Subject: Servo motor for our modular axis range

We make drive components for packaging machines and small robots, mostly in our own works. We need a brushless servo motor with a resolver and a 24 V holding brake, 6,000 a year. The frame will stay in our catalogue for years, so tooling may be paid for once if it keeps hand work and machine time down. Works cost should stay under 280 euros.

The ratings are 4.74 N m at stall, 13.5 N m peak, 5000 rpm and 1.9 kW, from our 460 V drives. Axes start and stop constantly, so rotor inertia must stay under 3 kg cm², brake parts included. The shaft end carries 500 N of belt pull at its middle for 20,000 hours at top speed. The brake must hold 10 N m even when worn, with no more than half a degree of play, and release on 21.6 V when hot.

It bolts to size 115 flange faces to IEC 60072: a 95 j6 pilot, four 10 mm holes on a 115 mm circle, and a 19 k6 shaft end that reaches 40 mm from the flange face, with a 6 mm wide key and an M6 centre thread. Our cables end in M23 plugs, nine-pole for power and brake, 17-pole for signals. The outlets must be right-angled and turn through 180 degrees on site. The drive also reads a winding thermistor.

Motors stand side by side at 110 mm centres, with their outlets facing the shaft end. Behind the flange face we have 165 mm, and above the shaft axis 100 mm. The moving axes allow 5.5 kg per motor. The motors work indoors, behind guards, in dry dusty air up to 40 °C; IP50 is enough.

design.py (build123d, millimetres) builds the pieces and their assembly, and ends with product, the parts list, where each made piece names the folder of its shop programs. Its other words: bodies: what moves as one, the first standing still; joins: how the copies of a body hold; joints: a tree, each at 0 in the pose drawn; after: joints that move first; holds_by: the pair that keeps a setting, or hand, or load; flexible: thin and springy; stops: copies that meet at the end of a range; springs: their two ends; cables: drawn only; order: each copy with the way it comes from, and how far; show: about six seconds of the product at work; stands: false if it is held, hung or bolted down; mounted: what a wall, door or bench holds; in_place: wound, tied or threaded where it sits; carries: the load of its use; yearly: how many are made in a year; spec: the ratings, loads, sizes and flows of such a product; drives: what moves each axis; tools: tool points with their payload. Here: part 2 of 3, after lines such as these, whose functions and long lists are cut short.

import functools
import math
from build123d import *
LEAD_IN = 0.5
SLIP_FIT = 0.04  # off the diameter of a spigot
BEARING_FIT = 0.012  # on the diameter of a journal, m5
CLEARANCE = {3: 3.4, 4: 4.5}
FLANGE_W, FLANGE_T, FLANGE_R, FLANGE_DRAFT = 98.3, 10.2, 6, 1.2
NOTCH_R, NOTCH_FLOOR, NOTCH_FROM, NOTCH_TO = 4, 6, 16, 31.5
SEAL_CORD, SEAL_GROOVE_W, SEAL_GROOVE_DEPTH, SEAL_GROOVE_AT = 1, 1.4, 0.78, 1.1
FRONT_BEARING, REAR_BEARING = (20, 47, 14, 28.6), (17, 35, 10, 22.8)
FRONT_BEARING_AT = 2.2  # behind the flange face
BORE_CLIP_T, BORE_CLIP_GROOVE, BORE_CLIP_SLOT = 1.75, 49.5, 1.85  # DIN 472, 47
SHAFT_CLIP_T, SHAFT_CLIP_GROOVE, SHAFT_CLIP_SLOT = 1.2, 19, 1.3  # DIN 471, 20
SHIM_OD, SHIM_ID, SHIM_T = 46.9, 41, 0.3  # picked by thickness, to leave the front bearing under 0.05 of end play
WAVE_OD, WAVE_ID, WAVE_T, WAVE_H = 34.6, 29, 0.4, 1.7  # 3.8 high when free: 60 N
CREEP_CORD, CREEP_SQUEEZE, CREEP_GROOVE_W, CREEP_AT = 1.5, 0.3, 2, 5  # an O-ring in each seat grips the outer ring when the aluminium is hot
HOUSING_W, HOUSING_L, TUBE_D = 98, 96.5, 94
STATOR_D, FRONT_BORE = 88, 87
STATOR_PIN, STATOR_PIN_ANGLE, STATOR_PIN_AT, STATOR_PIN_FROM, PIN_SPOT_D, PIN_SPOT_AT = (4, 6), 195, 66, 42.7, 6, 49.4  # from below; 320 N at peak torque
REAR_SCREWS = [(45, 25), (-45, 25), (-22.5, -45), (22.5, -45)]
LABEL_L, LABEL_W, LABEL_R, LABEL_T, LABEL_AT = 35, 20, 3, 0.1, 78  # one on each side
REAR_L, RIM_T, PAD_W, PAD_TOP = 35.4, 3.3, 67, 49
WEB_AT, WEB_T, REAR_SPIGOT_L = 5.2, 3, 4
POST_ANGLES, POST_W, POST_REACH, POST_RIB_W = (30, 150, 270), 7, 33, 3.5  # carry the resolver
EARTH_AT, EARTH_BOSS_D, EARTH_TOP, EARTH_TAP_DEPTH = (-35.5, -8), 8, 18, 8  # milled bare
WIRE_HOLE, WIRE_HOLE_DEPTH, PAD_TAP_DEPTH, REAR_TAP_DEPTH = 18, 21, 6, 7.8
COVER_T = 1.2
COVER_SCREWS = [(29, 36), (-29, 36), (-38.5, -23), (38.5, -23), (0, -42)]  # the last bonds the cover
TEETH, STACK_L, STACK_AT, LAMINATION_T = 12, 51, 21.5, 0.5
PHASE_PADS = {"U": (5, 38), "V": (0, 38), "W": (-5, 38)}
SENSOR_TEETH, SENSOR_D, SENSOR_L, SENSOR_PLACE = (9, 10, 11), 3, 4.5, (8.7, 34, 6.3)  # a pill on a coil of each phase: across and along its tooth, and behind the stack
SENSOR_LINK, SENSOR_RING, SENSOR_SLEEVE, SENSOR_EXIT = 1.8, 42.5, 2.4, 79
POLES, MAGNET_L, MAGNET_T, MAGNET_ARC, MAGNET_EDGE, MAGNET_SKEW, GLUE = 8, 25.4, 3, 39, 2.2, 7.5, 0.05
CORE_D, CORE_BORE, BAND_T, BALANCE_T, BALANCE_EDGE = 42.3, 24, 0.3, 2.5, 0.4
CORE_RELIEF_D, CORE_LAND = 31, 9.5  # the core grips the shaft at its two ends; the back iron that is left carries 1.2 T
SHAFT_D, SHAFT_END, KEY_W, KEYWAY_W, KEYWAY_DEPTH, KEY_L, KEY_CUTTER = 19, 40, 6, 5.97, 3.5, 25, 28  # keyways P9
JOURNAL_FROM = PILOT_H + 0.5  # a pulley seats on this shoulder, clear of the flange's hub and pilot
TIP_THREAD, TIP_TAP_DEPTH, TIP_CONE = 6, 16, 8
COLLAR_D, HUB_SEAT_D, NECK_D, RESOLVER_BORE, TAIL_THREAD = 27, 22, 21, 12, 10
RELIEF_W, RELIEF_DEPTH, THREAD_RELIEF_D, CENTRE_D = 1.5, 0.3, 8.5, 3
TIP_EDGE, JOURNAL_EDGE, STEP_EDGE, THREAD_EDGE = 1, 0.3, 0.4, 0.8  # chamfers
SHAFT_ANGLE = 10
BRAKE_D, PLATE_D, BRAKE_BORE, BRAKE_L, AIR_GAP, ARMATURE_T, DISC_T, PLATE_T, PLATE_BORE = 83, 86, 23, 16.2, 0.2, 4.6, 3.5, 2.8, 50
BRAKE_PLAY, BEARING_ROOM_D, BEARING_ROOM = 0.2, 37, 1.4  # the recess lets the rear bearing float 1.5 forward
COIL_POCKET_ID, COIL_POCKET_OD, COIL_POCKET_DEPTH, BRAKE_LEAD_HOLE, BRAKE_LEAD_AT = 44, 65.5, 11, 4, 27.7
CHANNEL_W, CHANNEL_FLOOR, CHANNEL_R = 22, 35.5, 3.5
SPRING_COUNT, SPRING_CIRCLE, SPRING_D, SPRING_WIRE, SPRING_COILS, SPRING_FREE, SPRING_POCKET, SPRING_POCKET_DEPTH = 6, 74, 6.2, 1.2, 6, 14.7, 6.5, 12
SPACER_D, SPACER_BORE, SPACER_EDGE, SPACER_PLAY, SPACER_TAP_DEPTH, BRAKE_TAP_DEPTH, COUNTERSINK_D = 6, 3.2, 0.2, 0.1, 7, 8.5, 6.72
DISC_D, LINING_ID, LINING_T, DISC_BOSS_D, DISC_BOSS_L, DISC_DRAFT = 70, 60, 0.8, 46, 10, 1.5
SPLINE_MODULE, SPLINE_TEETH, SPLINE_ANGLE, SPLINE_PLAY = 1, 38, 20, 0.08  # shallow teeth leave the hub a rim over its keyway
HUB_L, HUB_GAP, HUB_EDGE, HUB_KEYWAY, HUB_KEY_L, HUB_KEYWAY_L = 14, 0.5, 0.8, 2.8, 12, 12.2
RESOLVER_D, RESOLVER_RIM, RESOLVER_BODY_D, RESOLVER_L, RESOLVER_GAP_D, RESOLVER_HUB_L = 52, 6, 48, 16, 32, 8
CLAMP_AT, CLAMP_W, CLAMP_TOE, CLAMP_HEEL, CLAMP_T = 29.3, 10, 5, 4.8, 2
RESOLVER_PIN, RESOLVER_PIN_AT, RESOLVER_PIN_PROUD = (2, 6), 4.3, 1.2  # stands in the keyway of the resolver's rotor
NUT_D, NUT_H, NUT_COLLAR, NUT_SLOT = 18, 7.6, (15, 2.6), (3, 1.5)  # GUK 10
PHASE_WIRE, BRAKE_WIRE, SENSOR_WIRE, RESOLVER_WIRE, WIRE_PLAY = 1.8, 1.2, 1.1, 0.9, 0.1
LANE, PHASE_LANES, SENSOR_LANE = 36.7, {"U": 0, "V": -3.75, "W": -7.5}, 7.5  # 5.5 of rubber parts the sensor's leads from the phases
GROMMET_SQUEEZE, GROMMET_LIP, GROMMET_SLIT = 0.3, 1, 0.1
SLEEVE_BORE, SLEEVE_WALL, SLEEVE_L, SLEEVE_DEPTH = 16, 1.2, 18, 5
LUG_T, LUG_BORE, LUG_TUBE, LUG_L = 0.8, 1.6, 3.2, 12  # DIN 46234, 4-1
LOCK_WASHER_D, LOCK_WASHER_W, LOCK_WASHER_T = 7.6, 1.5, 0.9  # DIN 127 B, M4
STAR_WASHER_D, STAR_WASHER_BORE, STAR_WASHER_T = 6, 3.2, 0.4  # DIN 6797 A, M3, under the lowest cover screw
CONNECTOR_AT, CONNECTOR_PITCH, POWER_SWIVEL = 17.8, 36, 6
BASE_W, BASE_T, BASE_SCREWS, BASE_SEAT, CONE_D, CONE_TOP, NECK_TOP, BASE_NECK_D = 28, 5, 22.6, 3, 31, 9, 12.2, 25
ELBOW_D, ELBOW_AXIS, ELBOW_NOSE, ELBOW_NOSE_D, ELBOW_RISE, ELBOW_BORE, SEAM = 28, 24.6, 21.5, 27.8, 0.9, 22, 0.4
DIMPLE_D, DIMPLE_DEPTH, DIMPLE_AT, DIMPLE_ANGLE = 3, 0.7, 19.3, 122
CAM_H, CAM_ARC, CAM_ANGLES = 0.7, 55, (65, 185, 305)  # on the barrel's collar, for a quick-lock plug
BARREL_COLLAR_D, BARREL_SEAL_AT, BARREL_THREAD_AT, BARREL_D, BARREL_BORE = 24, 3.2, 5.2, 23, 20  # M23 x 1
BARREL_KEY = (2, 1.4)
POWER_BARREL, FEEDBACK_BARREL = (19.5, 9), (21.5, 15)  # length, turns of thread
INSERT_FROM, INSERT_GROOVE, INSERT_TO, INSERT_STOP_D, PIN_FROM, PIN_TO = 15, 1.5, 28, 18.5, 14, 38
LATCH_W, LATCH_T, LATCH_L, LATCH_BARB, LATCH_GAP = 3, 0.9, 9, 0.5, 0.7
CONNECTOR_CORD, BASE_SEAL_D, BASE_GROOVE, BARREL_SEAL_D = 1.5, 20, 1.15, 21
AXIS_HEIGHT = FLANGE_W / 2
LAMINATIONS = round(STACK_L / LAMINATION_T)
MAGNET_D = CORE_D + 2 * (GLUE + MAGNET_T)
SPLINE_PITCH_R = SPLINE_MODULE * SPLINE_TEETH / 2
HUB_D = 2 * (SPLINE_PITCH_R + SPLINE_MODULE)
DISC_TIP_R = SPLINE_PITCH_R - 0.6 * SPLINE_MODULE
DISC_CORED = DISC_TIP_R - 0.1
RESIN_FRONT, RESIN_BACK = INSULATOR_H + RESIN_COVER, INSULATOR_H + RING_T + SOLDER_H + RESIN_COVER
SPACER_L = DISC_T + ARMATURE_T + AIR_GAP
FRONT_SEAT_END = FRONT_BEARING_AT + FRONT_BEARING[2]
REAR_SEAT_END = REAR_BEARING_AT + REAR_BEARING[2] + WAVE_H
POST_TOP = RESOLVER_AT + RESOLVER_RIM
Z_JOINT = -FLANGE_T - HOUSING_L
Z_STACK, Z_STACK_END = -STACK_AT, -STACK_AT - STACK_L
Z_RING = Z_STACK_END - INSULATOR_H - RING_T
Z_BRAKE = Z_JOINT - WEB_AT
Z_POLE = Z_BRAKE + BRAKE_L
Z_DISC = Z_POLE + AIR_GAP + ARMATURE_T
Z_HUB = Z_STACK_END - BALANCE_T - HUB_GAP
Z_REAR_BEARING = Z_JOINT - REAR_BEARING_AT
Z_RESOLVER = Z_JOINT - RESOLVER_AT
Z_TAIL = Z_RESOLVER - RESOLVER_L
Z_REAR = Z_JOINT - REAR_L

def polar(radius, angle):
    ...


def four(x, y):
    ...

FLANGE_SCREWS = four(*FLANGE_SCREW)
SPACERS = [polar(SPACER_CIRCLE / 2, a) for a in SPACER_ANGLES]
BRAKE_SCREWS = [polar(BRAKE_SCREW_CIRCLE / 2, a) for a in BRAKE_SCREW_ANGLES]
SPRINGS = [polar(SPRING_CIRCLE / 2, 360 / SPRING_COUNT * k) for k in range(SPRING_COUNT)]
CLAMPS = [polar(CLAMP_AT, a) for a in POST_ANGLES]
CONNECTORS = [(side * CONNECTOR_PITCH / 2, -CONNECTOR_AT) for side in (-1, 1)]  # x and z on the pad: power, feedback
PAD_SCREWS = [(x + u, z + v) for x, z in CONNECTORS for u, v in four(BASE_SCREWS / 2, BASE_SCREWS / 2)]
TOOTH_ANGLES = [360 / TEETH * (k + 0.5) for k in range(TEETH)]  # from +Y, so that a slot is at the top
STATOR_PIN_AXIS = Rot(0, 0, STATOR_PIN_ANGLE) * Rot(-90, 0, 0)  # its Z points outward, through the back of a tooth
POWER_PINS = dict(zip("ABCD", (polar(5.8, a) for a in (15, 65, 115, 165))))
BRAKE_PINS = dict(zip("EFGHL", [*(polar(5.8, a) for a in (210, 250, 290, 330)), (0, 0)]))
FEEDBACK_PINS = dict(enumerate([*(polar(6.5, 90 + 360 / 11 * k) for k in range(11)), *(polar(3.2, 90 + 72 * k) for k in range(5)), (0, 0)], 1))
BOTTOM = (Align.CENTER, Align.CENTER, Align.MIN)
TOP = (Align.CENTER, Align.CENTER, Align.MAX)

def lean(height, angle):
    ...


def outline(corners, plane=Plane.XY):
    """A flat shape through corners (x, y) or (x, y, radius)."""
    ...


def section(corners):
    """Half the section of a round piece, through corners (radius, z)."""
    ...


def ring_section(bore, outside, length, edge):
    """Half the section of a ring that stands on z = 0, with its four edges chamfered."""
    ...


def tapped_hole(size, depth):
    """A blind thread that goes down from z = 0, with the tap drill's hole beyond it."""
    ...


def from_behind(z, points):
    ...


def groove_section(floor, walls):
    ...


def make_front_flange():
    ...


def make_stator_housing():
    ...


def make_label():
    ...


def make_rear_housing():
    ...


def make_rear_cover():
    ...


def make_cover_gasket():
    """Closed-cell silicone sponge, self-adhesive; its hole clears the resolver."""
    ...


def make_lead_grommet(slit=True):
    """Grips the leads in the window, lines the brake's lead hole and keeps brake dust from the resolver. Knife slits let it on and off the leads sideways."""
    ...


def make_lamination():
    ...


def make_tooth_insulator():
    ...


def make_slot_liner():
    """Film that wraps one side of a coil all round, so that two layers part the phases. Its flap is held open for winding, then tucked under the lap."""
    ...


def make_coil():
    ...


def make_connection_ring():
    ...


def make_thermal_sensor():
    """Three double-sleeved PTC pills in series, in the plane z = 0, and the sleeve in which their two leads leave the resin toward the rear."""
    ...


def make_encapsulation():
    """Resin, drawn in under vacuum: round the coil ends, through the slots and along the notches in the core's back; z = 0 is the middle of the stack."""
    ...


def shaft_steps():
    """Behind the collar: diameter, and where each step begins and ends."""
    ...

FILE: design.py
def make_shaft():
    end, journal, crown = SHAFT_D / 2, (FRONT_BEARING[0] + BEARING_FIT) / 2, SHAFT_D / 2 - KEYWAY_DEPTH
    profile = [(0, SHAFT_END), (end - TIP_EDGE, SHAFT_END), (end, SHAFT_END - TIP_EDGE), (end, JOURNAL_FROM), (journal - JOURNAL_EDGE, JOURNAL_FROM), (journal, JOURNAL_FROM - JOURNAL_EDGE),
               (journal, -FRONT_SEAT_END), (COLLAR_D / 2, -FRONT_SEAT_END), (COLLAR_D / 2, Z_STACK + BALANCE_T)]
    for d, start, stop in shaft_steps():
        edge = THREAD_EDGE if d == TAIL_THREAD else STEP_EDGE
        profile += [(d / 2, start), (d / 2, stop + edge), (d / 2 - edge, stop)]
    with BuildPart() as shaft:
        revolve(section([*profile, (0, Z_TAIL)]), Axis.Z)
        for d, z, width in shaft_grooves():
            revolve(section([(d / 2, z), (d / 2, z + width), (COLLAR_D, z + width), (COLLAR_D, z)]), Axis.Z, mode=Mode.SUBTRACT)
        # Output keyway, open at the tip, with the cutter's run-out
        with BuildSketch(Plane.YZ):
            with Locations((crown + KEY_CUTTER / 2, SHAFT_END)):
                SlotCenterToCenter(2 * KEY_L, KEY_CUTTER, rotation=90)
        extrude(amount=KEYWAY_W / 2, both=True, mode=Mode.SUBTRACT)
        # Keyway for the brake hub
        with BuildSketch(Plane.XZ.offset(KEYWAY_DEPTH - HUB_SEAT_D / 2)):
            with Locations((0, Z_HUB - HUB_L / 2)):
                SlotOverall(HUB_KEYWAY_L, KEYWAY_W, rotation=90)
        extrude(amount=-KEY_W, mode=Mode.SUBTRACT)
        # Hole for the resolver's pin, reamed
        with Locations(Location((0, RESOLVER_BORE / 2, Z_RESOLVER - RESOLVER_PIN_AT), (-90, 0, 0))):
            Cylinder(RESOLVER_PIN[0] / 2, RESOLVER_PIN[1] - RESOLVER_PIN_PROUD, align=TOP, mode=Mode.SUBTRACT)
            Cylinder(RESOLVER_PIN[0] / 2 - 0.05, RESOLVER_PIN[1] - RESOLVER_PIN_PROUD + 0.6, align=TOP, mode=Mode.SUBTRACT)
        with Locations((0, 0, SHAFT_END)):
            add(tapped_hole(TIP_THREAD, TIP_TAP_DEPTH), mode=Mode.SUBTRACT)
            Cone(0, TIP_CONE / 2, lean(TIP_CONE / 2, 60), align=TOP, mode=Mode.SUBTRACT)
        with Locations((0, 0, Z_TAIL)):
            Cone(CENTRE_D / 2, 0, lean(CENTRE_D / 2, 60), align=BOTTOM, mode=Mode.SUBTRACT)
    return shaft.part


def shaft_grooves():
    """Diameter, rear wall and width: the circlip's groove, the wheel's reliefs, the thread's relief."""
    *_, bearing, resolver, thread = shaft_steps()
    return [(SHAFT_CLIP_GROOVE, -FRONT_BEARING_AT, SHAFT_CLIP_SLOT), (SHAFT_D - 2 * RELIEF_DEPTH, JOURNAL_FROM, RELIEF_W), (FRONT_BEARING[0] - 2 * RELIEF_DEPTH, -FRONT_SEAT_END, RELIEF_W),
            *((round(d) - 2 * RELIEF_DEPTH, start - RELIEF_W, RELIEF_W) for d, start, _ in (bearing, resolver)), (THREAD_RELIEF_D, thread[1] - RELIEF_W, RELIEF_W)]


def make_rotor_core():
    with BuildPart() as core:
        revolve(ring_section(CORE_BORE, CORE_D, STACK_L, LEAD_IN), Axis.Z)
        revolve(groove_section(CORE_RELIEF_D / 2, (CORE_LAND, STACK_L - CORE_LAND)), Axis.Z, mode=Mode.SUBTRACT)
    return core.part


def make_balance_ring():
    with BuildPart() as ring:
        revolve(ring_section(CORE_BORE, MAGNET_D, BALANCE_T, BALANCE_EDGE), Axis.Z)
    return ring.part


def make_magnet():
    """An arc with thinned edges, against cogging."""
    inner, half = CORE_D / 2 + GLUE, MAGNET_ARC / 2
    with BuildPart() as magnet:
        with BuildSketch():
            with BuildLine():
                seat = ThreePointArc(polar(inner, -half), (inner, 0), polar(inner, half))
                crown = ThreePointArc(polar(inner + MAGNET_EDGE, -half), (inner + MAGNET_T, 0), polar(inner + MAGNET_EDGE, half))
                Line(seat @ 0, crown @ 0)
                Line(seat @ 1, crown @ 1)
            make_face()
        extrude(amount=MAGNET_L)
    return magnet.part


def make_rotor_band():
    with BuildPart() as band:
        with BuildSketch():
            Circle(MAGNET_D / 2 + BAND_T)
            Circle(MAGNET_D / 2, mode=Mode.SUBTRACT)
        extrude(amount=STACK_L + 2 * BALANCE_T - 1)
    return band.part


# Brake


def brake_outline(diameter, bore):
    """A ring with a channel at the top for the motor's leads."""
    with BuildSketch() as shape:
        Circle(diameter / 2)
        Circle(bore / 2, mode=Mode.SUBTRACT)
        with Locations((0, CHANNEL_FLOOR)):
            RectangleRounded(CHANNEL_W, diameter, CHANNEL_R, align=(Align.CENTER, Align.MIN), mode=Mode.SUBTRACT)
    return shape.sketch


def make_brake_body():
    with BuildPart() as body:
        revolve(ring_section(BRAKE_BORE, BRAKE_D - BRAKE_PLAY, BRAKE_L, LEAD_IN), Axis.Z)
        extrude(brake_outline(BRAKE_D + 2, BRAKE_BORE - 2), amount=BRAKE_L, mode=Mode.INTERSECT)
        revolve(section([(0, 0), (BEARING_ROOM_D / 2, 0), (BEARING_ROOM_D / 2, BEARING_ROOM), (0, BEARING_ROOM)]), Axis.Z, mode=Mode.SUBTRACT)
        with BuildSketch(Plane.XY.offset(BRAKE_L)):
            Circle(COIL_POCKET_OD / 2)
            Circle(COIL_POCKET_ID / 2, mode=Mode.SUBTRACT)
        extrude(amount=-COIL_POCKET_DEPTH, mode=Mode.SUBTRACT)
        with Locations([(x, y, BRAKE_L) for x, y in SPRINGS]):
            Hole(SPRING_POCKET / 2, SPRING_POCKET_DEPTH)
        with Locations((0, BRAKE_LEAD_AT)):
            Hole(BRAKE_LEAD_HOLE / 2)
        with Locations([(x, y, BRAKE_L) for x, y in SPACERS]):
            add(tapped_hole(3, SPACER_TAP_DEPTH), mode=Mode.SUBTRACT)
        with Locations(from_behind(0, BRAKE_SCREWS)):
            add(tapped_hole(4, BRAKE_TAP_DEPTH), mode=Mode.SUBTRACT)
    return body.part


def make_brake_coil():
    with BuildPart() as coil:  # 880 turns of 0.315, 33 ohm
        revolve(ring_section(COIL_POCKET_ID + 0.3, COIL_POCKET_OD - 0.3, COIL_POCKET_DEPTH - 0.4, LEAD_IN), Axis.Z)
    return coil.part


def make_brake_armature():
    with BuildPart() as armature:
        extrude(brake_outline(PLATE_D, BRAKE_BORE), amount=ARMATURE_T)
        with Locations([(x, y, ARMATURE_T) for x, y in SPACERS]):
            Hole((SPACER_D + SPACER_PLAY) / 2)  # reamed: the spacers take the torque here
    return armature.part


def make_brake_plate():
    with BuildPart() as plate:
        extrude(brake_outline(PLATE_D, PLATE_BORE), amount=PLATE_T)
        with Locations([(x, y, PLATE_T) for x, y in SPACERS]):
            CounterSinkHole(CLEARANCE[3] / 2, COUNTERSINK_D / 2, counter_sink_angle=90)
    return plate.part


def make_brake_spacer():
    with BuildPart() as spacer:
        revolve(ring_section(SPACER_BORE, SPACER_D, SPACER_L, SPACER_EDGE), Axis.Z)
    return spacer.part


def make_brake_spring():
    with BuildPart() as spring:
        with BuildSketch():
            Circle(SPRING_D / 2)
            Circle(SPRING_D / 2 - SPRING_WIRE, mode=Mode.SUBTRACT)
        extrude(amount=SPRING_POCKET_DEPTH + AIR_GAP)
    return spring.part


def spline_outline(root, tip, play=0):
    """Involute teeth between two radii, one of them on +X; play thickens each at the pitch circle."""
    base = SPLINE_PITCH_R * math.cos(math.radians(SPLINE_ANGLE))

    def flank(radius, side, tooth):
        roll, pitch_roll = (math.sqrt(max(r / base, 1) ** 2 - 1) for r in (radius, SPLINE_PITCH_R))
        half = (math.pi * SPLINE_MODULE / 2 + play) / (2 * SPLINE_PITCH_R) + pitch_roll - math.atan(pitch_roll) - roll + math.atan(roll)
        return polar(radius, 360 / SPLINE_TEETH * tooth + side * math.degrees(half))

    foot = max(root, base)
    with BuildSketch() as teeth:
        with BuildLine():
            for k in range(SPLINE_TEETH):
                for side in (-1, 1):
                    ThreePointArc(*(flank(r, side, k) for r in (foot, SPLINE_PITCH_R, tip)))
                    if root < foot:
                        Line(flank(root, side, k), flank(foot, side, k))
                RadiusArc(flank(tip, -1, k), flank(tip, 1, k), -tip)
                RadiusArc(flank(root, 1, k), flank(root, -1, k + 1), -root)
        make_face()
    return teeth.sketch


def disc_spline():
    return spline_outline(DISC_TIP_R, HUB_D / 2 + 0.2 * SPLINE_MODULE, SPLINE_PLAY)


def disc_moulding():
    """The linings' carrier: a web, and a long boss with a cored bore."""
    web, boss, bore = DISC_T - 2 * LINING_T, DISC_BOSS_D / 2, DISC_CORED
    draft = lean(DISC_BOSS_L, DISC_DRAFT)
    with BuildPart() as moulding:
        revolve(section([(bore, 0), (DISC_D / 2, 0), (DISC_D / 2 - lean(web, DISC_DRAFT), web), (boss + draft, web, 1), (boss, DISC_BOSS_L), (HUB_D / 2 + LEAD_IN, DISC_BOSS_L), (bore - draft, DISC_BOSS_L - HUB_EDGE)]), Axis.Z)
    return moulding.part


def make_friction_disc():
    with BuildPart() as disc:
        add(disc_moulding())
        extrude(disc_spline(), amount=DISC_BOSS_L, mode=Mode.SUBTRACT)
    return disc.part


def make_brake_lining():
    """Bonded to each side of the disc; the pair is then ground parallel."""
    with BuildPart() as lining:
        Cylinder(DISC_D / 2 - 0.1, LINING_T, align=BOTTOM)
        Hole(LINING_ID / 2)
    return lining.part


def make_brake_hub():
    with BuildPart() as hub:
        revolve(ring_section(HUB_SEAT_D, HUB_D, HUB_L, HUB_EDGE), Axis.Z)
        extrude(spline_outline(SPLINE_PITCH_R - 1.25 * SPLINE_MODULE, HUB_D / 2 + 0.1), amount=HUB_L, mode=Mode.INTERSECT)
        Box(HUB_SEAT_D / 2 + HUB_KEYWAY, KEY_W, HUB_L, align=(Align.MIN, Align.CENTER, Align.MIN), mode=Mode.SUBTRACT)
    return hub.part


# Resolver


def make_resolver_stator():
    gap, rim, body = RESOLVER_GAP_D / 2, (RESOLVER_D - SLIP_FIT) / 2, RESOLVER_BODY_D / 2
    with BuildPart() as stator:
        revolve(section([(gap, 0), (rim - LEAD_IN, 0), (rim, -LEAD_IN), (rim, -RESOLVER_RIM), (body, -RESOLVER_RIM), (body, -RESOLVER_L, 0.8), (gap + 2, -RESOLVER_L), (gap, 1 - RESOLVER_L),
                         (gap, -10), (gap + 1.5, -10), (gap + 1.5, -8), (gap, -8)]), Axis.Z)  # the main winding, then the rotary transformer
    return stator.part


def make_resolver_rotor():
    bore, outside, room, hub = RESOLVER_BORE / 2, RESOLVER_GAP_D / 2 - 0.4, 12.5, 9
    with BuildPart() as rotor:
        revolve(section([(bore + 0.3, 0), (hub, 0), (hub, -1), (outside, -1), (outside, -8), (outside - 1.5, -8), (outside - 1.5, -10), (outside, -10), (outside, -RESOLVER_L), (room, -RESOLVER_L), (room, -RESOLVER_HUB_L),
                         (bore, -RESOLVER_HUB_L), (bore, -0.3)]), Axis.Z)
        Box(RESOLVER_PIN[0] + SLIP_FIT, bore + RESOLVER_PIN_PROUD + 0.2, RESOLVER_HUB_L, align=(Align.CENTER, Align.MIN, Align.MAX), mode=Mode.SUBTRACT)
    return rotor.part


def make_resolver_clamp():
    with BuildPart() as clamp:
        extrude(outline([(-CLAMP_TOE, -CLAMP_W / 2, 1), (CLAMP_HEEL, -CLAMP_W / 2, 3), (CLAMP_HEEL, CLAMP_W / 2, 3), (-CLAMP_TOE, CLAMP_W / 2, 1)]), amount=CLAMP_T)
        Hole(CLEARANCE[3] / 2)
    return clamp.part


# Connectors


def make_connector_base():
    bore, spigot, groove = WIRE_HOLE / 2, ELBOW_BORE / 2 - 0.05, BASE_SEAL_D / 2
    with BuildPart() as base:
        with BuildSketch():
            RectangleRounded(BASE_W, BASE_W, 2.5)
        extrude(amount=BASE_T)
        revolve(section([(0, BASE_T), (CONE_D / 2, BASE_T), (BASE_NECK_D / 2, CONE_TOP), (BASE_NECK_D / 2, NECK_TOP), (spigot, NECK_TOP), (spigot, NECK_TOP + 1), (spigot + 0.8, NECK_TOP + 1), (spigot, NECK_TOP + 2.4), (0, NECK_TOP + 2.4)]), Axis.Z)
        Box(BASE_W, BASE_W, ELBOW_AXIS, align=BOTTOM, mode=Mode.INTERSECT)
        Hole(bore)
        revolve(section([(groove - 0.2, 0), (groove + 1.9, 0), (groove + 1.9, BASE_GROOVE), (groove - 0.2, BASE_GROOVE)]), Axis.Z, mode=Mode.SUBTRACT)
        with Locations([(x, y, BASE_SEAT) for x, y in four(BASE_SCREWS / 2, BASE_SCREWS / 2)]):
            Cylinder(3.1, CONE_TOP, align=BOTTOM, mode=Mode.SUBTRACT)
            Hole(1.6)
    return base.part


def make_connector_elbow():
    mitre, radius, bore = Plane((0, 0, ELBOW_AXIS), z_dir=(1, 0, 1)), ELBOW_D / 2, ELBOW_BORE / 2
    with BuildPart() as nose:
        for x, rise, r in ((-radius, ELBOW_RISE, radius + ELBOW_RISE), (ELBOW_NOSE, 0, ELBOW_NOSE_D / 2)):
            with BuildSketch(Plane.YZ.offset(x)):
                with Locations((0, ELBOW_AXIS + rise)):
                    Circle(r)
        loft()
        split(bisect_by=mitre.offset(SEAM / 2))
        with BuildSketch():
            Circle(radius + 0.05)
            Rectangle(2 * ELBOW_D, 2 * ELBOW_D, align=(Align.MIN, Align.CENTER))
        extrude(amount=2 * ELBOW_D, mode=Mode.INTERSECT)
    with BuildPart() as elbow:
        with Locations((0, 0, NECK_TOP)):
            Cylinder(radius, 2 * ELBOW_D, align=BOTTOM)
        chamfer(elbow.edges().sort_by(Axis.Z)[0], 0.8)
        split(bisect_by=mitre.offset(-SEAM / 2), keep=Keep.BOTTOM)
        with BuildPart():  # the floor of the seam
            with Locations((0, 0, NECK_TOP)):
                Cylinder(radius - 2 * SEAM, 2 * ELBOW_D, align=BOTTOM)
            split(bisect_by=mitre.offset(SEAM / 2), keep=Keep.BOTTOM)
        add(nose.part)
        revolve(section([(0, 0), (BASE_NECK_D / 2 + 0.3, 0), (BASE_NECK_D / 2 + 0.3, NECK_TOP), (bore, NECK_TOP), (bore, NECK_TOP + 0.95), (bore + 0.9, NECK_TOP + 0.95), (bore + 0.9, NECK_TOP + 2.5), (bore, NECK_TOP + 2.5), (bore, ELBOW_AXIS + 6, 3), (0, ELBOW_AXIS + 9)]), Axis.Z, mode=Mode.SUBTRACT)
        with BuildSketch(Plane.YZ):
            with Locations((0, ELBOW_AXIS)):
                Circle(INSERT_STOP_D / 2)
        extrude(amount=ELBOW_NOSE, mode=Mode.SUBTRACT)
        with BuildSketch(Plane.YZ.offset(INSERT_FROM)):
            with Locations((0, ELBOW_AXIS)):
                Circle(BARREL_D / 2)
        extrude(amount=ELBOW_NOSE, mode=Mode.SUBTRACT)
        with Locations([Rot(0, 0, side * DIMPLE_ANGLE) * Pos(radius - DIMPLE_DEPTH, 0, DIMPLE_AT) * Rot(0, 90, 0) for side in (-1, 1)]):
            Cone(DIMPLE_D / 6, DIMPLE_D / 2, DIMPLE_DEPTH + 0.1, align=BOTTOM, mode=Mode.SUBTRACT)
    return elbow.part


def make_connector_barrel(length, threaded):
    """Along +Z from the elbow's nose."""
    crest, root, groove, tail = BARREL_D / 2, BARREL_D / 2 - 0.45, BARREL_SEAL_D / 2 + 0.05, INSERT_FROM + INSERT_GROOVE - ELBOW_NOSE
    turns = [p for k in range(threaded) for p in ((crest, BARREL_THREAD_AT + k + 0.3), (crest - 0.12, BARREL_THREAD_AT + k + 0.8))]
    with BuildPart() as barrel:
        revolve(section([(BARREL_BORE / 2, tail), (crest + 0.01, tail), (crest + 0.01, 0), (ELBOW_NOSE_D / 2 - 0.2, 0), (ELBOW_NOSE_D / 2 - 0.2, 0.5), (BARREL_COLLAR_D / 2, 0.5), (BARREL_COLLAR_D / 2, BARREL_SEAL_AT), (groove, BARREL_SEAL_AT), (groove, BARREL_THREAD_AT),
                         (crest, BARREL_THREAD_AT), *turns, (root, BARREL_THREAD_AT + threaded + 0.2), (root, length - 0.3), (root - 0.3, length), (BARREL_BORE / 2, length)]), Axis.Z)
        collar = BARREL_COLLAR_D / 2
        for angle in CAM_ANGLES:
            revolve(Rot(0, 0, angle) * section([(crest, 0.2), (collar + CAM_H, 0.2), (collar + CAM_H, BARREL_SEAL_AT - CAM_H), (collar - 0.1, BARREL_SEAL_AT - 0.1), (crest, BARREL_SEAL_AT - 0.1)]), Axis.Z, CAM_ARC)
        with Locations((0, BARREL_BORE / 2, 0)):
            Box(*BARREL_KEY, length - 1.5, align=BOTTOM)  # insert and plug go in one way only
    return barrel.part


def make_contact_insert(contacts):
    """Along +Z from the elbow's upright axis; it goes in through the mouth, and two latches spring out behind the barrel. contacts: (diameter, places)."""
    radius, catch = BARREL_BORE / 2 - 0.05, INSERT_FROM + INSERT_GROOVE - 0.05
    with BuildPart() as insert:
        with Locations((0, 0, INSERT_FROM)):
            Cylinder(radius, INSERT_TO - INSERT_FROM, align=BOTTOM)
        with Locations((0, BARREL_BORE / 2, INSERT_FROM)):
            Box(BARREL_KEY[0] + 0.1, BARREL_KEY[1] + 0.1, INSERT_TO - INSERT_FROM, align=BOTTOM, mode=Mode.SUBTRACT)
        with BuildSketch(Plane.XY.offset(INSERT_FROM)):
            with PolarLocations(radius, 2):
                Rectangle(2 * (LATCH_T + LATCH_GAP), LATCH_W + 2 * LATCH_GAP)
                Rectangle(2 * LATCH_T, LATCH_W, mode=Mode.SUBTRACT)
        extrude(amount=LATCH_L, mode=Mode.SUBTRACT)
        for side in (-1, 1):
            barb = [(side * (radius - LATCH_T / 2), INSERT_FROM), (side * (radius - 0.15), INSERT_FROM), (side * (radius + LATCH_BARB), catch), (side * (radius - LATCH_T / 2), catch)]
            extrude(section(barb), amount=LATCH_W / 2, both=True)
        for d, places in contacts:
            with Locations(list(places)):
                Hole(d / 2 + 0.39, INSERT_TO + 1)
    return insert.part


def make_contact_pin(d):
    with BuildPart() as pin:
        revolve(section([(0, PIN_FROM), (d / 2 + 0.4, PIN_FROM), (d / 2 + 0.4, INSERT_TO), (d / 2, INSERT_TO), (d / 2, PIN_TO - d / 2), (d / 5, PIN_TO), (0, PIN_TO)]), Axis.Z)
    return pin.part


# Standard parts


def make_cap_screw(size, length):
    head, key = {3: (5.5, 2.5), 4: (7, 3)}[size]
    with BuildPart() as screw:
        revolve(section([(0, size), (head / 2 - size / 10, size), (head / 2, 0.9 * size), (head / 2, 0), *shank(size, 0, length)]), Axis.Z)
        with BuildSketch(Plane.XY.offset(size)):
            RegularPolygon(key / 2, 6, major_radius=False)
        extrude(amount=-0.55 * size, mode=Mode.SUBTRACT)
    return screw.part


def shank(size, start, length):
    return [(size / 2, -start), (size / 2, 0.12 * size - length), (0.38 * size, -length), (0, -length)]


def make_pan_screw(size, length):
    head, height = {3: (5.6, 2.4), 4: (8, 3.1)}[size]
    with BuildPart() as screw:
        revolve(section([(0, height), (head / 2, height, 0.55 * height), (head / 2, 0), *shank(size, 0, length)]), Axis.Z)
        with BuildSketch(Plane.XY.offset(height)):
            Rectangle(size, size / 4)
            Rectangle(size / 4, size)
        extrude(amount=-0.6 * height, mode=Mode.SUBTRACT)
    return screw.part


def make_button_screw(size, length):
    head, height, key = {3: (5.7, 1.65, 2)}[size]
    with BuildPart() as screw:
        with BuildSketch(Plane.XZ):
            with BuildLine():
                Polyline((head / 2, 0.15 * height), (head / 2, 0), *shank(size, 0, length), (0, height), (0.6 * key, height))
                RadiusArc((0.6 * key, height), (head / 2, 0.15 * height), size)
            make_face()
        revolve(axis=Axis.Z)
        with BuildSketch(Plane.XY.offset(height)):
            RegularPolygon(key / 2, 6, major_radius=False)
        extrude(amount=-0.63 * height, mode=Mode.SUBTRACT)
    return screw.part


def make_dowel(size, length):
    with BuildPart() as dowel:
        Cylinder(size / 2, length, align=BOTTOM)
        chamfer(dowel.edges().filter_by(GeomType.CIRCLE), size / 10)
    return dowel.part


def make_countersunk_screw(size, length):
    with BuildPart() as screw:
        revolve(section([(0, 0), (1.12 * size, 0), *shank(size, 0.62 * size, length)]), Axis.Z)
        with BuildSketch():
            RegularPolygon(size / 3, 6, major_radius=False)
        extrude(amount=-0.44 * size, mode=Mode.SUBTRACT)
    return screw.part


def make_shaft_nut():
    """A slotted nut that bears on z = 0; its collar, toward -Z, holds the polyamide ring."""
    bore, (collar, high) = TAIL_THREAD / 2, NUT_COLLAR
    with BuildPart() as nut:
        revolve(section([(bore, 0), (NUT_D / 2 - 1, 0), (NUT_D / 2, -0.6), (NUT_D / 2, high - NUT_H), (collar / 2, high - NUT_H), (collar / 2, -NUT_H, 1), (bore, -NUT_H)]), Axis.Z)
        with PolarLocations(NUT_D / 2, 4):
            Box(2 * NUT_SLOT[1], NUT_SLOT[0], NUT_H - high, align=TOP, mode=Mode.SUBTRACT)
    return nut.part


def ball_track(bore, outside, width, play=0):
    """The room that the balls sweep."""
    with BuildPart() as track:
        with Locations((0, 0, width / 2)):
            Torus((bore + outside) / 4, 0.14 * (outside - bore) + play)
    return track.part


def make_inner_ring(bore, outside, width, land):
    with BuildPart() as ring:
        revolve(ring_section(bore, land, width, 0.3), Axis.Z)
        add(ball_track(bore, outside, width, 0.03), mode=Mode.SUBTRACT)
    return ring.part


def make_outer_ring(bore, outside, width, land):
    """With the balls and both seals."""
    seal, rim = land / 2 + 0.05, outside / 2 - 3.2
    with BuildPart() as ring:
        revolve(section([(seal, 0.4), (rim, 0.4), (rim, 0), (outside / 2, 0, 0.6), (outside / 2, width, 0.6), (rim, width), (rim, width - 0.4), (seal, width - 0.4)]), Axis.Z)
        add(ball_track(bore, outside, width))
    return ring.part


def make_bore_circlip():
    outer, lug, width, eye, gap = BORE_CLIP_GROOVE / 2, 6.4, 4.4, 2.5, 7.3
    reach, across = outer - lug + eye, gap / 2 + eye
    turn = math.asin(across / reach)
    with BuildPart() as ring:
        with BuildSketch() as flat:
            Circle(outer + width)
            with Locations((0, -0.2 * width)):
                Circle(outer - 0.8 * width, mode=Mode.SUBTRACT)
            with Locations(Rot(0, 0, math.degrees(turn)) * Pos(-gap / 4, -outer)):
                Rectangle(2 * eye + gap / 2, 2 * lug)
            mirror(about=Plane.YZ)
            Circle(outer, mode=Mode.INTERSECT)
            Rectangle(gap, 2 * outer, align=(Align.CENTER, Align.MAX), mode=Mode.SUBTRACT)
            fillet(flat.vertices(), 0.2 * width)
            with Locations([(side * across, -reach * math.cos(turn)) for side in (-1, 1)]):
                Circle(eye / 2, mode=Mode.SUBTRACT)
        extrude(amount=BORE_CLIP_T)
    return ring.part


def make_shaft_circlip():
    inner, lug, width, eye, gap = SHAFT_CLIP_GROOVE / 2, 4, 2.6, 2, 3.6
    across = (gap + lug) / 2
    with BuildPart() as ring:
        with BuildSketch() as flat:
            with Locations((0, 0.2 * width)):
                Circle(inner + 0.8 * width)
            with Locations((-across, -0.6 * inner), (across, -0.6 * inner)):
                Rectangle(lug, inner + lug, align=(Align.CENTER, Align.MAX))
            Circle(inner + lug, mode=Mode.INTERSECT)
            Circle(inner, mode=Mode.SUBTRACT)
            Rectangle(gap, inner + 2 * lug, align=(Align.CENTER, Align.MAX), mode=Mode.SUBTRACT)
            fillet(flat.vertices(), 0.15 * width)
            with Locations([(side * across, -math.sqrt((inner + lug - eye) ** 2 - across**2)) for side in (-1, 1)]):
                Circle(eye / 2, mode=Mode.SUBTRACT)
        extrude(amount=SHAFT_CLIP_T)
    return ring.part


def make_bearing_shim():
    with BuildPart() as shim:
        Cylinder(SHIM_OD / 2, SHIM_T, align=BOTTOM)
        Hole(SHIM_ID / 2)
    return shim.part


def make_wave_spring():
    wave = (WAVE_H - WAVE_T) / 2
    rims = [Edge.make_spline([(*polar(d / 2, a), wave + wave * math.cos(math.radians(3 * a))) for a in range(0, 360, 10)], periodic=True) for d in (WAVE_ID, WAVE_OD)]
    with BuildPart() as spring:
        extrude(Face.make_surface_from_curves(*rims), amount=WAVE_T, dir=(0, 0, 1))
    return spring.part


def make_o_ring(bore, cord):
    with BuildPart() as ring:
        Torus((bore + cord) / 2, cord / 2)
    return ring.part


def make_key(length, round_ends):
    """DIN 6885, along X, lying on z = 0."""
    with BuildPart() as key:
        with BuildSketch():
            SlotOverall(length, KEY_W) if round_ends else Rectangle(length, KEY_W)
        extrude(amount=KEY_W)
        chamfer(key.edges().group_by(Axis.Z)[0] + key.edges().group_by(Axis.Z)[-1], 0.3)
    return key.part


def make_lead_sleeve():
    with BuildPart() as sleeve:
        Cylinder(SLEEVE_BORE / 2 + SLEEVE_WALL, SLEEVE_L, align=BOTTOM)
        Hole(SLEEVE_BORE / 2)
    return sleeve.part


def make_earth_lug():
    palm, thick, tube, barrel_at, end = 8, LUG_T, LUG_TUBE, 7, LUG_L
    with BuildPart() as lug:
        with BuildSketch():
            Circle(palm / 2)
            Rectangle(palm / 2, palm, align=(Align.MIN, Align.CENTER))
            Circle(2.15, mode=Mode.SUBTRACT)
        extrude(amount=thick)
        for x, w, h, r in ((palm / 2, palm, thick, 0.3), (barrel_at, tube, tube, tube / 2 - 0.02), (end, tube, tube, tube / 2 - 0.02)):
            with BuildSketch(Plane.YZ.offset(x)):
                RectangleRounded(w, h, r, align=(Align.CENTER, Align.MIN))
        loft(ruled=True)
        with BuildSketch(Plane.YZ.offset(end)):
            with Locations((0, tube / 2)):
                Circle(LUG_BORE / 2)
        extrude(amount=barrel_at - end, mode=Mode.SUBTRACT)
    return lug.part


def make_lock_washer():
    """Pressed flat, with its slanting split."""
    with BuildPart() as washer:
        Cylinder(LOCK_WASHER_D / 2, LOCK_WASHER_T, align=BOTTOM)
        Hole(LOCK_WASHER_D / 2 - LOCK_WASHER_W)
        with Locations(Location((LOCK_WASHER_D / 2, 0, LOCK_WASHER_T / 2), (30, 0, 0))):
            Box(LOCK_WASHER_D / 2, 0.3, 4 * LOCK_WASHER_T, mode=Mode.SUBTRACT)
    return washer.part


def make_star_washer():
    """Pressed flat; its twisted teeth cut through the paint."""
    with BuildPart() as washer:
        with BuildSketch():
            Circle(STAR_WASHER_D / 2)
            Circle(STAR_WASHER_BORE / 2, mode=Mode.SUBTRACT)
            with PolarLocations(STAR_WASHER_D / 2, 6):
                Rectangle(STAR_WASHER_D / 4, STAR_WASHER_D / 5, mode=Mode.SUBTRACT)
        extrude(amount=STAR_WASHER_T)
    return washer.part


# Places
MOTOR = Pos(0, 0, AXIS_HEIGHT) * Location(Plane.YZ)

ROTOR = MOTOR * Rot(0, 0, SHAFT_ANGLE)
BACKWARD = Rot(180, 0, 0)
TOOTH_PLACES = [MOTOR * Rot(0, 0, a) for a in TOOTH_ANGLES]
POWER_BASE, FEEDBACK_BASE = (Pos(Z_JOINT + z, x, AXIS_HEIGHT + PAD_TOP) for x, z in CONNECTORS)
POWER_ELBOW, FEEDBACK_ELBOW = POWER_BASE * Rot(0, 0, POWER_SWIVEL), FEEDBACK_BASE
POWER_MOUTH, FEEDBACK_MOUTH = (elbow * Pos(0, 0, ELBOW_AXIS) * Location(Plane.YZ) for elbow in (POWER_ELBOW, FEEDBACK_ELBOW))
KEY_LYING = Location(Plane(origin=(0, 0, 0), x_dir=(0, 0, 1), z_dir=(0, 1, 0)))
EARTH_PLACE = MOTOR * Pos(*EARTH_AT, Z_JOINT - EARTH_TOP) * Rot(0, 0, 90) * BACKWARD
STATOR_PIN_PLACE = MOTOR * Pos(0, 0, -STATOR_PIN_AT) * STATOR_PIN_AXIS * Pos(0, 0, STATOR_PIN_FROM)
SPLINE_PLACE = ROTOR * Rot(0, 0, 90)

if __name__ == "__main__":
    lamination, insulator, liner, coil, magnet = make_lamination(), make_tooth_insulator(), make_slot_liner(), make_coil(), make_magnet()
    balance_ring, spacer, spring, clamp, label = make_balance_ring(), make_brake_spacer(), make_brake_spring(), make_resolver_clamp(), make_label()
    base, elbow, sleeve, power_pin, signal_pin = make_connector_base(), make_connector_elbow(), make_lead_sleeve(), make_contact_pin(2), make_contact_pin(1)
    flange_screw, rear_screw, brake_screw = make_cap_screw(4, 12), make_cap_screw(3, 12), make_cap_screw(4, 10)
    plate_screw, pan_screw, base_seal, barrel_seal = make_countersunk_screw(3, 16), make_pan_screw(3, 8), make_o_ring(BASE_SEAL_D, CONNECTOR_CORD), make_o_ring(BARREL_SEAL_D, CONNECTOR_CORD)
    lining, button_screw = make_brake_lining(), make_button_screw(3, 8)
    z_middle, seal_middle = Z_STACK - STACK_L / 2, SEAL_GROOVE_AT + SEAL_GROOVE_W / 2
    assembly = Compound(children=[
        MOTOR * make_front_flange(),  # Front flange-1
        MOTOR * Pos(0, 0, -FLANGE_T) * make_stator_housing(),  # Stator housing-1
        MOTOR * Pos(0, 0, Z_JOINT) * make_rear_housing(),  # Rear housing-1
        MOTOR * Pos(0, 0, Z_REAR) * make_cover_gasket(),  # Cover gasket-1
        MOTOR * Pos(0, 0, Z_REAR - COVER_T) * make_rear_cover(),  # Rear cover-1
        *[MOTOR * Pos(x, y, -NOTCH_FLOOR) * flange_screw for x, y in FLANGE_SCREWS],  # Flange screw
        *[MOTOR * place * rear_screw for place in from_behind(Z_JOINT - RIM_T, REAR_SCREWS)],  # Rear screw
        *[MOTOR * place * pan_screw for place in from_behind(Z_REAR - COVER_T, COVER_SCREWS[:-1]) + from_behind(Z_REAR - COVER_T - STAR_WASHER_T, COVER_SCREWS[-1:])],  # Cover screw
        MOTOR * Pos(*COVER_SCREWS[-1], Z_REAR - COVER_T - STAR_WASHER_T) * make_star_washer(),  # Star washer-1
        MOTOR * Pos(0, 0, -FLANGE_T - seal_middle) * make_o_ring(FRONT_BORE - 2 * SEAL_CORD, SEAL_CORD),  # Front seal-1
        MOTOR * Pos(0, 0, Z_JOINT + seal_middle) * make_o_ring(STATOR_D - 2 * SEAL_CORD, SEAL_CORD),  # Rear seal-1
        *[Pos(-LABEL_AT, side * HOUSING_W / 2, AXIS_HEIGHT) * Rot(-side * 90, 0, 0) * label for side in (-1, 1)],  # Label
        *[tooth * Pos(0, 0, Z_STACK_END + k * LAMINATION_T) * lamination for tooth in TOOTH_PLACES for k in range(LAMINATIONS)],  # Lamination
        *[tooth * end * insulator for tooth in TOOTH_PLACES for end in (Pos(0, 0, Z_STACK), Pos(0, 0, Z_STACK_END) * Rot(0, 180, 0))],  # Tooth insulator
        *[tooth * Pos(0, 0, z_middle) * Rot(0, a, 0) * liner for tooth in TOOTH_PLACES for a in (0, 180)],  # Slot liner
        *[tooth * Pos(0, 0, z_middle) * coil for tooth in TOOTH_PLACES],  # Coil
        MOTOR * Pos(0, 0, Z_RING) * make_connection_ring(),  # Connection ring-1
        MOTOR * Pos(0, 0, Z_STACK_END - SENSOR_PLACE[2]) * make_thermal_sensor(),  # Thermal sensor-1
        STATOR_PIN_PLACE * make_dowel(*STATOR_PIN),  # Stator pin-1
        MOTOR * Pos(0, 0, z_middle) * make_encapsulation(),  # Encapsulation-1
        ROTOR * make_shaft(),  # Shaft-1
        ROTOR * Pos(0, SHAFT_D / 2 - KEYWAY_DEPTH, SHAFT_END - KEY_L / 2) * KEY_LYING * make_key(KEY_L, False),  # Output key-1
        ROTOR * Pos(0, 0, Z_STACK_END) * make_rotor_core(),  # Rotor core-1
        *[ROTOR * Pos(0, 0, z) * balance_ring for z in (Z_STACK, Z_STACK_END - BALANCE_T)],  # Balance ring
        *[ROTOR * Pos(0, 0, z) * Rot(0, 0, 360 / POLES * k + skew) * magnet for z, skew in ((Z_STACK - MAGNET_L, 0), (Z_STACK_END, MAGNET_SKEW)) for k in range(POLES)],  # Magnet
        ROTOR * Pos(0, 0, Z_STACK_END - BALANCE_T + 0.5) * make_rotor_band(),  # Rotor band-1
        ROTOR * Pos(0, 0, -FRONT_SEAT_END) * make_inner_ring(*FRONT_BEARING),  # Front bearing inner ring-1
        MOTOR * Pos(0, 0, -FRONT_SEAT_END) * make_outer_ring(*FRONT_BEARING),  # Front bearing outer ring-1
        MOTOR * Pos(0, 0, -FRONT_BEARING_AT) * make_bearing_shim(),  # Bearing shim-1
        MOTOR * Pos(0, 0, SHIM_T - FRONT_BEARING_AT) * make_bore_circlip(),  # Bore circlip-1
        MOTOR * Pos(0, 0, -FRONT_BEARING_AT - CREEP_AT) * make_o_ring(FRONT_BEARING[1] - 0.5, CREEP_CORD),  # Front bearing O-ring-1
        MOTOR * Pos(0, 0, Z_REAR_BEARING - CREEP_AT) * make_o_ring(REAR_BEARING[1] - 0.5, CREEP_CORD),  # Rear bearing O-ring-1
        ROTOR * Pos(0, 0, -FRONT_BEARING_AT) * make_shaft_circlip(),  # Shaft circlip-1
        ROTOR * Pos(0, 0, Z_REAR_BEARING - REAR_BEARING[2]) * make_inner_ring(*REAR_BEARING),  # Rear bearing inner ring-1
        MOTOR * Pos(0, 0, Z_REAR_BEARING - REAR_BEARING[2]) * make_outer_ring(*REAR_BEARING),  # Rear bearing outer ring-1
        MOTOR * Pos(0, 0, Z_JOINT - REAR_SEAT_END) * make_wave_spring(),  # Wave spring-1
        MOTOR * Pos(0, 0, Z_BRAKE) * make_brake_body(),  # Brake body-1
        MOTOR * Pos(0, 0, Z_POLE - COIL_POCKET_DEPTH) * make_brake_coil(),  # Brake coil-1
        *[MOTOR * Pos(x, y, Z_POLE - SPRING_POCKET_DEPTH) * spring for x, y in SPRINGS],  # Brake spring
        MOTOR * Pos(0, 0, Z_POLE + AIR_GAP) * make_brake_armature(),  # Brake armature-1
        SPLINE_PLACE * Pos(0, 0, Z_DISC + LINING_T) * make_friction_disc(),  # Friction disc-1
        *[ROTOR * Pos(0, 0, z) * lining for z in (Z_DISC, Z_DISC + DISC_T - LINING_T)],  # Brake lining
        *[MOTOR * Pos(x, y, Z_POLE) * spacer for x, y in SPACERS],  # Brake spacer
        MOTOR * Pos(0, 0, Z_POLE + SPACER_L) * make_brake_plate(),  # Brake plate-1
        *[MOTOR * Pos(x, y, Z_POLE + SPACER_L + PLATE_T) * plate_screw for x, y in SPACERS],  # Plate screw
        *[MOTOR * place * brake_screw for place in from_behind(Z_BRAKE - WEB_T, BRAKE_SCREWS)],  # Brake screw
        SPLINE_PLACE * Pos(0, 0, Z_HUB - HUB_L) * make_brake_hub(),  # Brake hub-1
        ROTOR * Pos(0, HUB_SEAT_D / 2 - KEYWAY_DEPTH, Z_HUB - HUB_L / 2) * KEY_LYING * make_key(HUB_KEY_L, True),  # Hub key-1
        MOTOR * Pos(0, 0, Z_JOINT) * make_lead_grommet(),  # Lead grommet-1
        MOTOR * Pos(0, 0, Z_RESOLVER) * make_resolver_stator(),  # Resolver stator-1
        ROTOR * Pos(0, 0, Z_RESOLVER) * make_resolver_rotor(),  # Resolver rotor-1
        ROTOR * Pos(0, RESOLVER_BORE / 2 + RESOLVER_PIN_PROUD, Z_RESOLVER - RESOLVER_PIN_AT) * Rot(90, 0, 0) * make_dowel(*RESOLVER_PIN),  # Resolver pin-1
        ROTOR * Pos(0, 0, Z_RESOLVER - RESOLVER_HUB_L) * make_shaft_nut(),  # Shaft nut-1
        *[MOTOR * Rot(0, 0, a) * Pos(CLAMP_AT, 0, Z_JOINT - POST_TOP - CLAMP_T) * clamp for a in POST_ANGLES],  # Resolver clamp
        *[MOTOR * place * pan_screw for place in from_behind(Z_JOINT - POST_TOP - CLAMP_T, CLAMPS)],  # Clamp screw
        EARTH_PLACE * make_earth_lug(),  # Earth lug-1
        EARTH_PLACE * Pos(0, 0, LUG_T) * make_lock_washer(),  # Lock washer-1
        EARTH_PLACE * Pos(0, 0, LUG_T + LOCK_WASHER_T) * make_pan_screw(4, 8),  # Earth screw-1
        POWER_BASE * base,  # Power base-1
        POWER_ELBOW * elbow,  # Power elbow-1
        POWER_MOUTH * Pos(0, 0, ELBOW_NOSE) * make_connector_barrel(*POWER_BARREL),  # Power barrel-1
        POWER_MOUTH * make_contact_insert([(2, POWER_PINS.values()), (1, BRAKE_PINS.values())]),  # Power insert-1
        FEEDBACK_BASE * base,  # Feedback base-1
        FEEDBACK_ELBOW * elbow,  # Feedback elbow-1
        FEEDBACK_MOUTH * Pos(0, 0, ELBOW_NOSE) * make_connector_barrel(*FEEDBACK_BARREL),  # Feedback barrel-1
        FEEDBACK_MOUTH * make_contact_insert([(1, FEEDBACK_PINS.values())]),  # Feedback insert-1
        *[POWER_MOUTH * Pos(p) * power_pin for p in POWER_PINS.values()],  # Power pin
        *[mouth * Pos(p) * signal_pin for mouth, pins in ((POWER_MOUTH, BRAKE_PINS), (FEEDBACK_MOUTH, FEEDBACK_PINS)) for p in pins.values()],  # Signal pin
        *[place * Pos(0, 0, -SLEEVE_DEPTH) * sleeve for place in (POWER_BASE, FEEDBACK_BASE)],  # Lead sleeve
        *[place * Pos(0, 0, BASE_GROOVE / 2) * base_seal for place in (POWER_BASE, FEEDBACK_BASE)],  # Base seal
        *[mouth * Pos(0, 0, ELBOW_NOSE + (BARREL_SEAL_AT + BARREL_THREAD_AT) / 2) * barrel_seal for mouth in (POWER_MOUTH, FEEDBACK_MOUTH)],  # Barrel seal
        *[Pos(Z_JOINT + z, x, AXIS_HEIGHT + PAD_TOP + BASE_SEAT) * button_screw for x, z in PAD_SCREWS],  # Connector screw
    ])


def at(place, x=0, y=0, z=0):
    return [round(v, 3) for v in (place * Pos(x, y, z)).position]


def along(place, x, y, z):
    return [round(v, 4) for v in ((place * Pos(x, y, z)).position - place.position).normalized()]


def copies(name, count, first=1):
    return [f"{name}-{k}" for k in range(first, first + count)]


def put(names, way=None, travel=0):
    return {"put": [names] if isinstance(names, str) else names, **({"from": way, "travel": travel} if way else {})}


FRONT, REAR, UP, DOWN = [1, 0, 0], [-1, 0, 0], [0, 0, 1], [0, 0, -1]
BLACK = "#2c2c2e paint"
STACKS = [copies("Lamination", LAMINATIONS, k * LAMINATIONS + 1) for k in range(TEETH)]
POWER_CONTACTS = [*copies("Power pin", len(POWER_PINS)), *copies("Signal pin", len(BRAKE_PINS))]
FEEDBACK_CONTACTS = copies("Signal pin", len(FEEDBACK_PINS), len(BRAKE_PINS) + 1)
POWER_UNIT = "M23 right-angle rotatable power receptacle, 9 pins, 630 V 30 A, 24 V brake contacts 7 A"
FEEDBACK_UNIT = "M23 right-angle rotatable signal receptacle, 17 pins, 125 V 3.6 A"
RESOLVER_UNIT = "frameless brushless resolver, size 21, 2 poles, 7 V 10 kHz, 52 x 16, bore 12"


def receptacle(name, unit):
    return {
        f"{name} base": {"bought": unit, "material": "zinc", "finish": BLACK, "grams": 30},
        f"{name} elbow": {"bought": unit, "material": "zinc", "finish": BLACK, "grams": 62},
        f"{name} barrel": {"bought": unit, "material": "zinc", "finish": "nickel", "grams": 12},
        f"{name} insert": {"bought": f"contact insert of the {unit}", "material": "PBT-GF30 V0", "finish": "dark grey plastic", "grams": 5},
    }


def wound_tooth(k):
    tooth, (first, *rest) = TOOTH_PLACES[k], STACKS[k]
    return {"group": f"tooth {k + 1}", "steps": [
        put(first), *(put(name, FRONT, 2) for name in rest),
        put(f"Tooth insulator-{2 * k + 1}", FRONT, 10), put(f"Tooth insulator-{2 * k + 2}", REAR, 10),
        put(f"Slot liner-{2 * k + 1}", along(tooth, 1, 0, 0), 12), put(f"Slot liner-{2 * k + 2}", along(tooth, -1, 0, 0), 12),
        {"put": [f"Coil-{k + 1}"], "in_place": "wound"}]}


def connector_screw(k):
    across, lengthwise = four(1, 1)[k % 4]
    return {"put": [f"Connector screw-{k + 1}"], "path": [[0, 0, 8.1], [4 * lengthwise, 4 * across, 0], [35 * lengthwise, 0, 0]]}


def lead(d, colour, inside, plug, pin):
    """A wire from its terminal through the points inside (x, y, z, direction), up the swivel's axis and round the elbow to a pin."""
    body, elbow, (side, high), turn = f"{plug} elbow", {"power": POWER_ELBOW, "feedback": FEEDBACK_ELBOW}[plug], pin, ELBOW_AXIS - NECK_TOP - 1
    return {"d": d, "finish": f"{colour} plastic", "through": [
        *(["frame", at(MOTOR, x, y, z), along(MOTOR, *way)] for x, y, z, way in inside),
        ["frame", at(elbow, -high, side, -5), UP],
        [body, at(elbow, -high, side, ELBOW_AXIS - turn), UP],
        [body, at(elbow, turn, side, ELBOW_AXIS + high), along(elbow, 1, 0, 0)],
        [body, at(elbow, PIN_FROM, side, ELBOW_AXIS + high), along(elbow, 1, 0, 0)]]}


BACK, Z_WINDOW = (0, 0, -1), Z_BRAKE - WEB_T - GROMMET_LIP


def service_loop(apex, heading, out, back):
    """Spare lead, so that the insert can be drawn out of the mouth: it runs along heading at the depth out, turns at apex, and returns at the depth back."""
    bend, (u, v) = abs(out - back) / 2, polar(1, heading)
    x, y = apex[0] - bend * u, apex[1] - bend * v
    return [(x, y, Z_JOINT - out, (u, v, 0)), (*apex, Z_JOINT - (out + back) / 2, (0, 0, out - back)), (x, y, Z_JOINT - back, (-u, -v, 0))]


def phase_lead(phase, pin, colour, apex, heading):
    (x, y), lane = PHASE_PADS[phase], PHASE_LANES[phase]
    return lead(PHASE_WIRE, colour, [(x, y, Z_RING, BACK), (x, y, Z_DISC, BACK), (lane, LANE, Z_BRAKE + 3, BACK), (lane, LANE, Z_JOINT - 24.5, BACK), *service_loop(apex, heading, 32, 20.8)], "power", POWER_PINS[pin])


def brake_lead(side, pin, colour, apex, heading):
    x = side * (BRAKE_WIRE + WIRE_PLAY) / 2
    return lead(BRAKE_WIRE, colour, [(x, BRAKE_LEAD_AT, Z_POLE - COIL_POCKET_DEPTH, BACK), (x, BRAKE_LEAD_AT, Z_WINDOW - 2, BACK), *service_loop(apex, heading, 17.4 + x, 10 + x)], "power", BRAKE_PINS[pin])


def sensor_lead(side, pin, apex, heading):
    (x, y), shift = polar(SENSOR_RING, SENSOR_EXIT), side * SENSOR_WIRE / 2
    return lead(SENSOR_WIRE, "blue", [(x + shift, y, Z_STACK_END - RESIN_BACK - 0.5, BACK), (SENSOR_LANE + shift, LANE, Z_JOINT + REAR_SPIGOT_L - 1, BACK), (SENSOR_LANE + shift, LANE, Z_WINDOW, BACK),
                                      *service_loop(apex, heading, 14, 21)], "feedback", FEEDBACK_PINS[pin])


def resolver_lead(pin, colour):
    angle = 76 + 3 * pin
    return lead(RESOLVER_WIRE, colour, [(*polar(RESOLVER_BODY_D / 2, angle), Z_JOINT - 32, (*polar(1, angle), 0)), *service_loop(polar(27.4 + 1.4 * pin, 44), -35, 32, 26)], "feedback", FEEDBACK_PINS[pin])


product = {
    "name": "Servo motor, flange 115, with resolver and holding brake",
    "yearly": 6000,
    "pieces": {
        "Front flange": {"folder": "front_flange", "material": "aluminium A380", "finish": BLACK},
        "Stator housing": {"folder": "stator_housing", "material": "aluminium 6063-T6", "finish": BLACK},
        "Rear housing": {"folder": "rear_housing", "material": "aluminium A380", "finish": BLACK},
        "Rear cover": {"folder": "rear_cover", "material": "aluminium 5052-H32", "finish": BLACK},
        "Cover gasket": {"folder": "cover_gasket", "material": "foam", "finish": "black rubber"},
        "Lead grommet": {"folder": "lead_grommet", "material": "silicone", "finish": "#b5482f rubber"},
        "Label": {"folder": "label", "material": "PET", "finish": "white plastic"},
        "Lamination": {"folder": "lamination", "material": "electrical steel M400-50A", "finish": "steel"},
        "Tooth insulator": {"folder": "tooth_insulator", "material": "PPS-GF40", "finish": "#d9cba8 plastic"},
        "Slot liner": {"folder": "slot_liner", "material": "PPSU", "finish": "#e3cf9a plastic", "flexible": True},
        "Connection ring": {"folder": "connection_ring", "material": "FR4", "finish": "green"},
        "Shaft": {"folder": "shaft", "material": "alloy steel 42CrMo4", "finish": "bright steel"},
        "Rotor core": {"folder": "rotor_core", "material": "steel C45", "finish": "steel"},
        "Balance ring": {"folder": "balance_ring", "material": "brass C360", "finish": "brass"},
        "Brake body": {"folder": "brake_body", "material": "mild steel S235", "finish": "zinc steel"},
        "Brake armature": {"folder": "brake_armature", "material": "mild steel S235", "finish": "blackened steel"},
        "Brake plate": {"folder": "brake_plate", "material": "mild steel S235", "finish": "blackened steel"},
        "Brake spacer": {"folder": "brake_spacer", "material": "stainless steel 303", "finish": "stainless steel"},
        "Brake spring": {"folder": "brake_spring", "material": "spring steel", "finish": "steel"},
        "Friction disc": {"folder": "friction_disc", "material": "bakelite", "finish": "#5a4632 plastic"},
        "Brake hub": {"folder": "brake_hub", "material": "steel C45", "finish": "steel"},
        "Resolver clamp": {"folder": "resolver_clamp", "material": "structural steel S355", "finish": "zinc steel"},
        # Wire, resin and tape are bought; the coils and the band are wound, and the resin is poured, in this shop
        "Coil": {"bought": "enamelled copper winding wire 0.4, grade 2, class H, 220 turns, 4.2 ohm", "material": "copper", "finish": "copper", "grams": 35},
        "Brake coil": {"bought": "enamelled copper wire 0.315, class H, 880 turns, resin-bonded: coil 24 V 0.72 A", "material": "copper", "finish": "copper", "grams": 107},
        "Brake lining": {"bought": "friction lining ring for holding brakes, 70 x 60 x 0.8, static friction 0.45 to 0.6 on steel, to 200 C", "material": "resin-bonded friction lining", "finish": "#3d3128 plastic", "grams": 1.6},
        "Encapsulation": {"bought": "heat-conducting epoxy potting resin, class H", "material": "epoxy resin", "finish": "#4a3b30 plastic", "grams": 100},
        "Thermal sensor": {"bought": "triple PTC winding thermistor DIN 44082, 150 C, pills and leads with reinforced insulation, tested at 4 kV", "material": "ceramic in PTFE", "finish": "blue plastic", "grams": 1},
        "Magnet": {"bought": "neodymium arc magnet N38UH, 15.6 x 3 x 25.4, nickel-plated", "material": "neodymium", "finish": "nickel", "grams": 8},
        "Rotor band": {"bought": "glass banding tape with epoxy resin, 0.3 thick", "material": "glass fibre", "finish": "#c9c08a plastic", "grams": 4.5},
        "Front bearing inner ring": {"bought": "BEARING 6204", "finish": "bright steel", "grams": 32},
        "Front bearing outer ring": {"bought": "BEARING 6204", "finish": "blackened steel", "grams": 74},
        "Rear bearing inner ring": {"bought": "BEARING 6003", "finish": "bright steel", "grams": 12},
        "Rear bearing outer ring": {"bought": "BEARING 6003", "finish": "blackened steel", "grams": 27},
        "Bearing shim": {"bought": "bearing shim ring 41 x 47 x 0.3, steel", "material": "steel", "finish": "bright steel", "grams": 1},
        "Stator pin": {"bought": "ISO2338 4x6"},
        "Resolver pin": {"bought": "ISO2338 2x6"},
        "Bore circlip": {"bought": "bore circlip DIN 472 47 x 1.75, groove 49.5 x 1.85", "material": "spring steel", "finish": "blackened spring steel", "grams": 6.5, "flexible": True},
        "Shaft circlip": {"bought": "shaft circlip DIN 471 20 x 1.2, groove 19 x 1.3", "material": "spring steel", "finish": "blackened spring steel", "grams": 1.3, "flexible": True},
        "Wave spring": {"bought": "wave spring washer for a bearing seat of 35, 34.6 x 29 x 0.4, 3.8 high when free, 60 N", "material": "spring steel", "finish": "bright steel", "grams": 0.9, "flexible": True},
        "Output key": {"bought": "square-ended parallel key DIN6885 B 6 x 6 x 25, steel C45", "material": "steel C45", "finish": "bright steel", "grams": 7},
        "Hub key": {"bought": "parallel key DIN6885 A 6 x 6 x 12, steel C45", "material": "steel C45", "finish": "bright steel", "grams": 3},
        "Resolver stator": {"bought": RESOLVER_UNIT, "material": "laminations and copper in a steel sleeve", "finish": "stainless steel", "grams": 105},
        "Resolver rotor": {"bought": RESOLVER_UNIT, "material": "laminations and copper on a steel hub", "finish": "copper", "grams": 52},
        **receptacle("Power", POWER_UNIT),
        **receptacle("Feedback", FEEDBACK_UNIT),
        "Power pin": {"bought": "crimp pin contact 2 mm for M23, 30 A", "material": "brass", "finish": "gold", "grams": 1},
        "Signal pin": {"bought": "crimp pin contact 1 mm for M23, 7 A", "material": "brass", "finish": "gold", "grams": 0.4},
        "Earth lug": {"bought": "crimp ring terminal DIN 46234 4-1, M4, 0.5-1 mm2, uninsulated", "material": "copper, tinned", "finish": "tin", "grams": 0.7},
        "Lock washer": {"bought": "spring lock washer M4, DIN 127 B, 4.1 x 7.6 x 0.9", "material": "zinc steel", "finish": "zinc steel", "grams": 0.19},
        "Star washer": {"bought": "toothed lock washer M3, DIN 6797 A, 3.2 x 6 x 0.4", "material": "zinc steel", "finish": "zinc steel", "grams": 0.05},
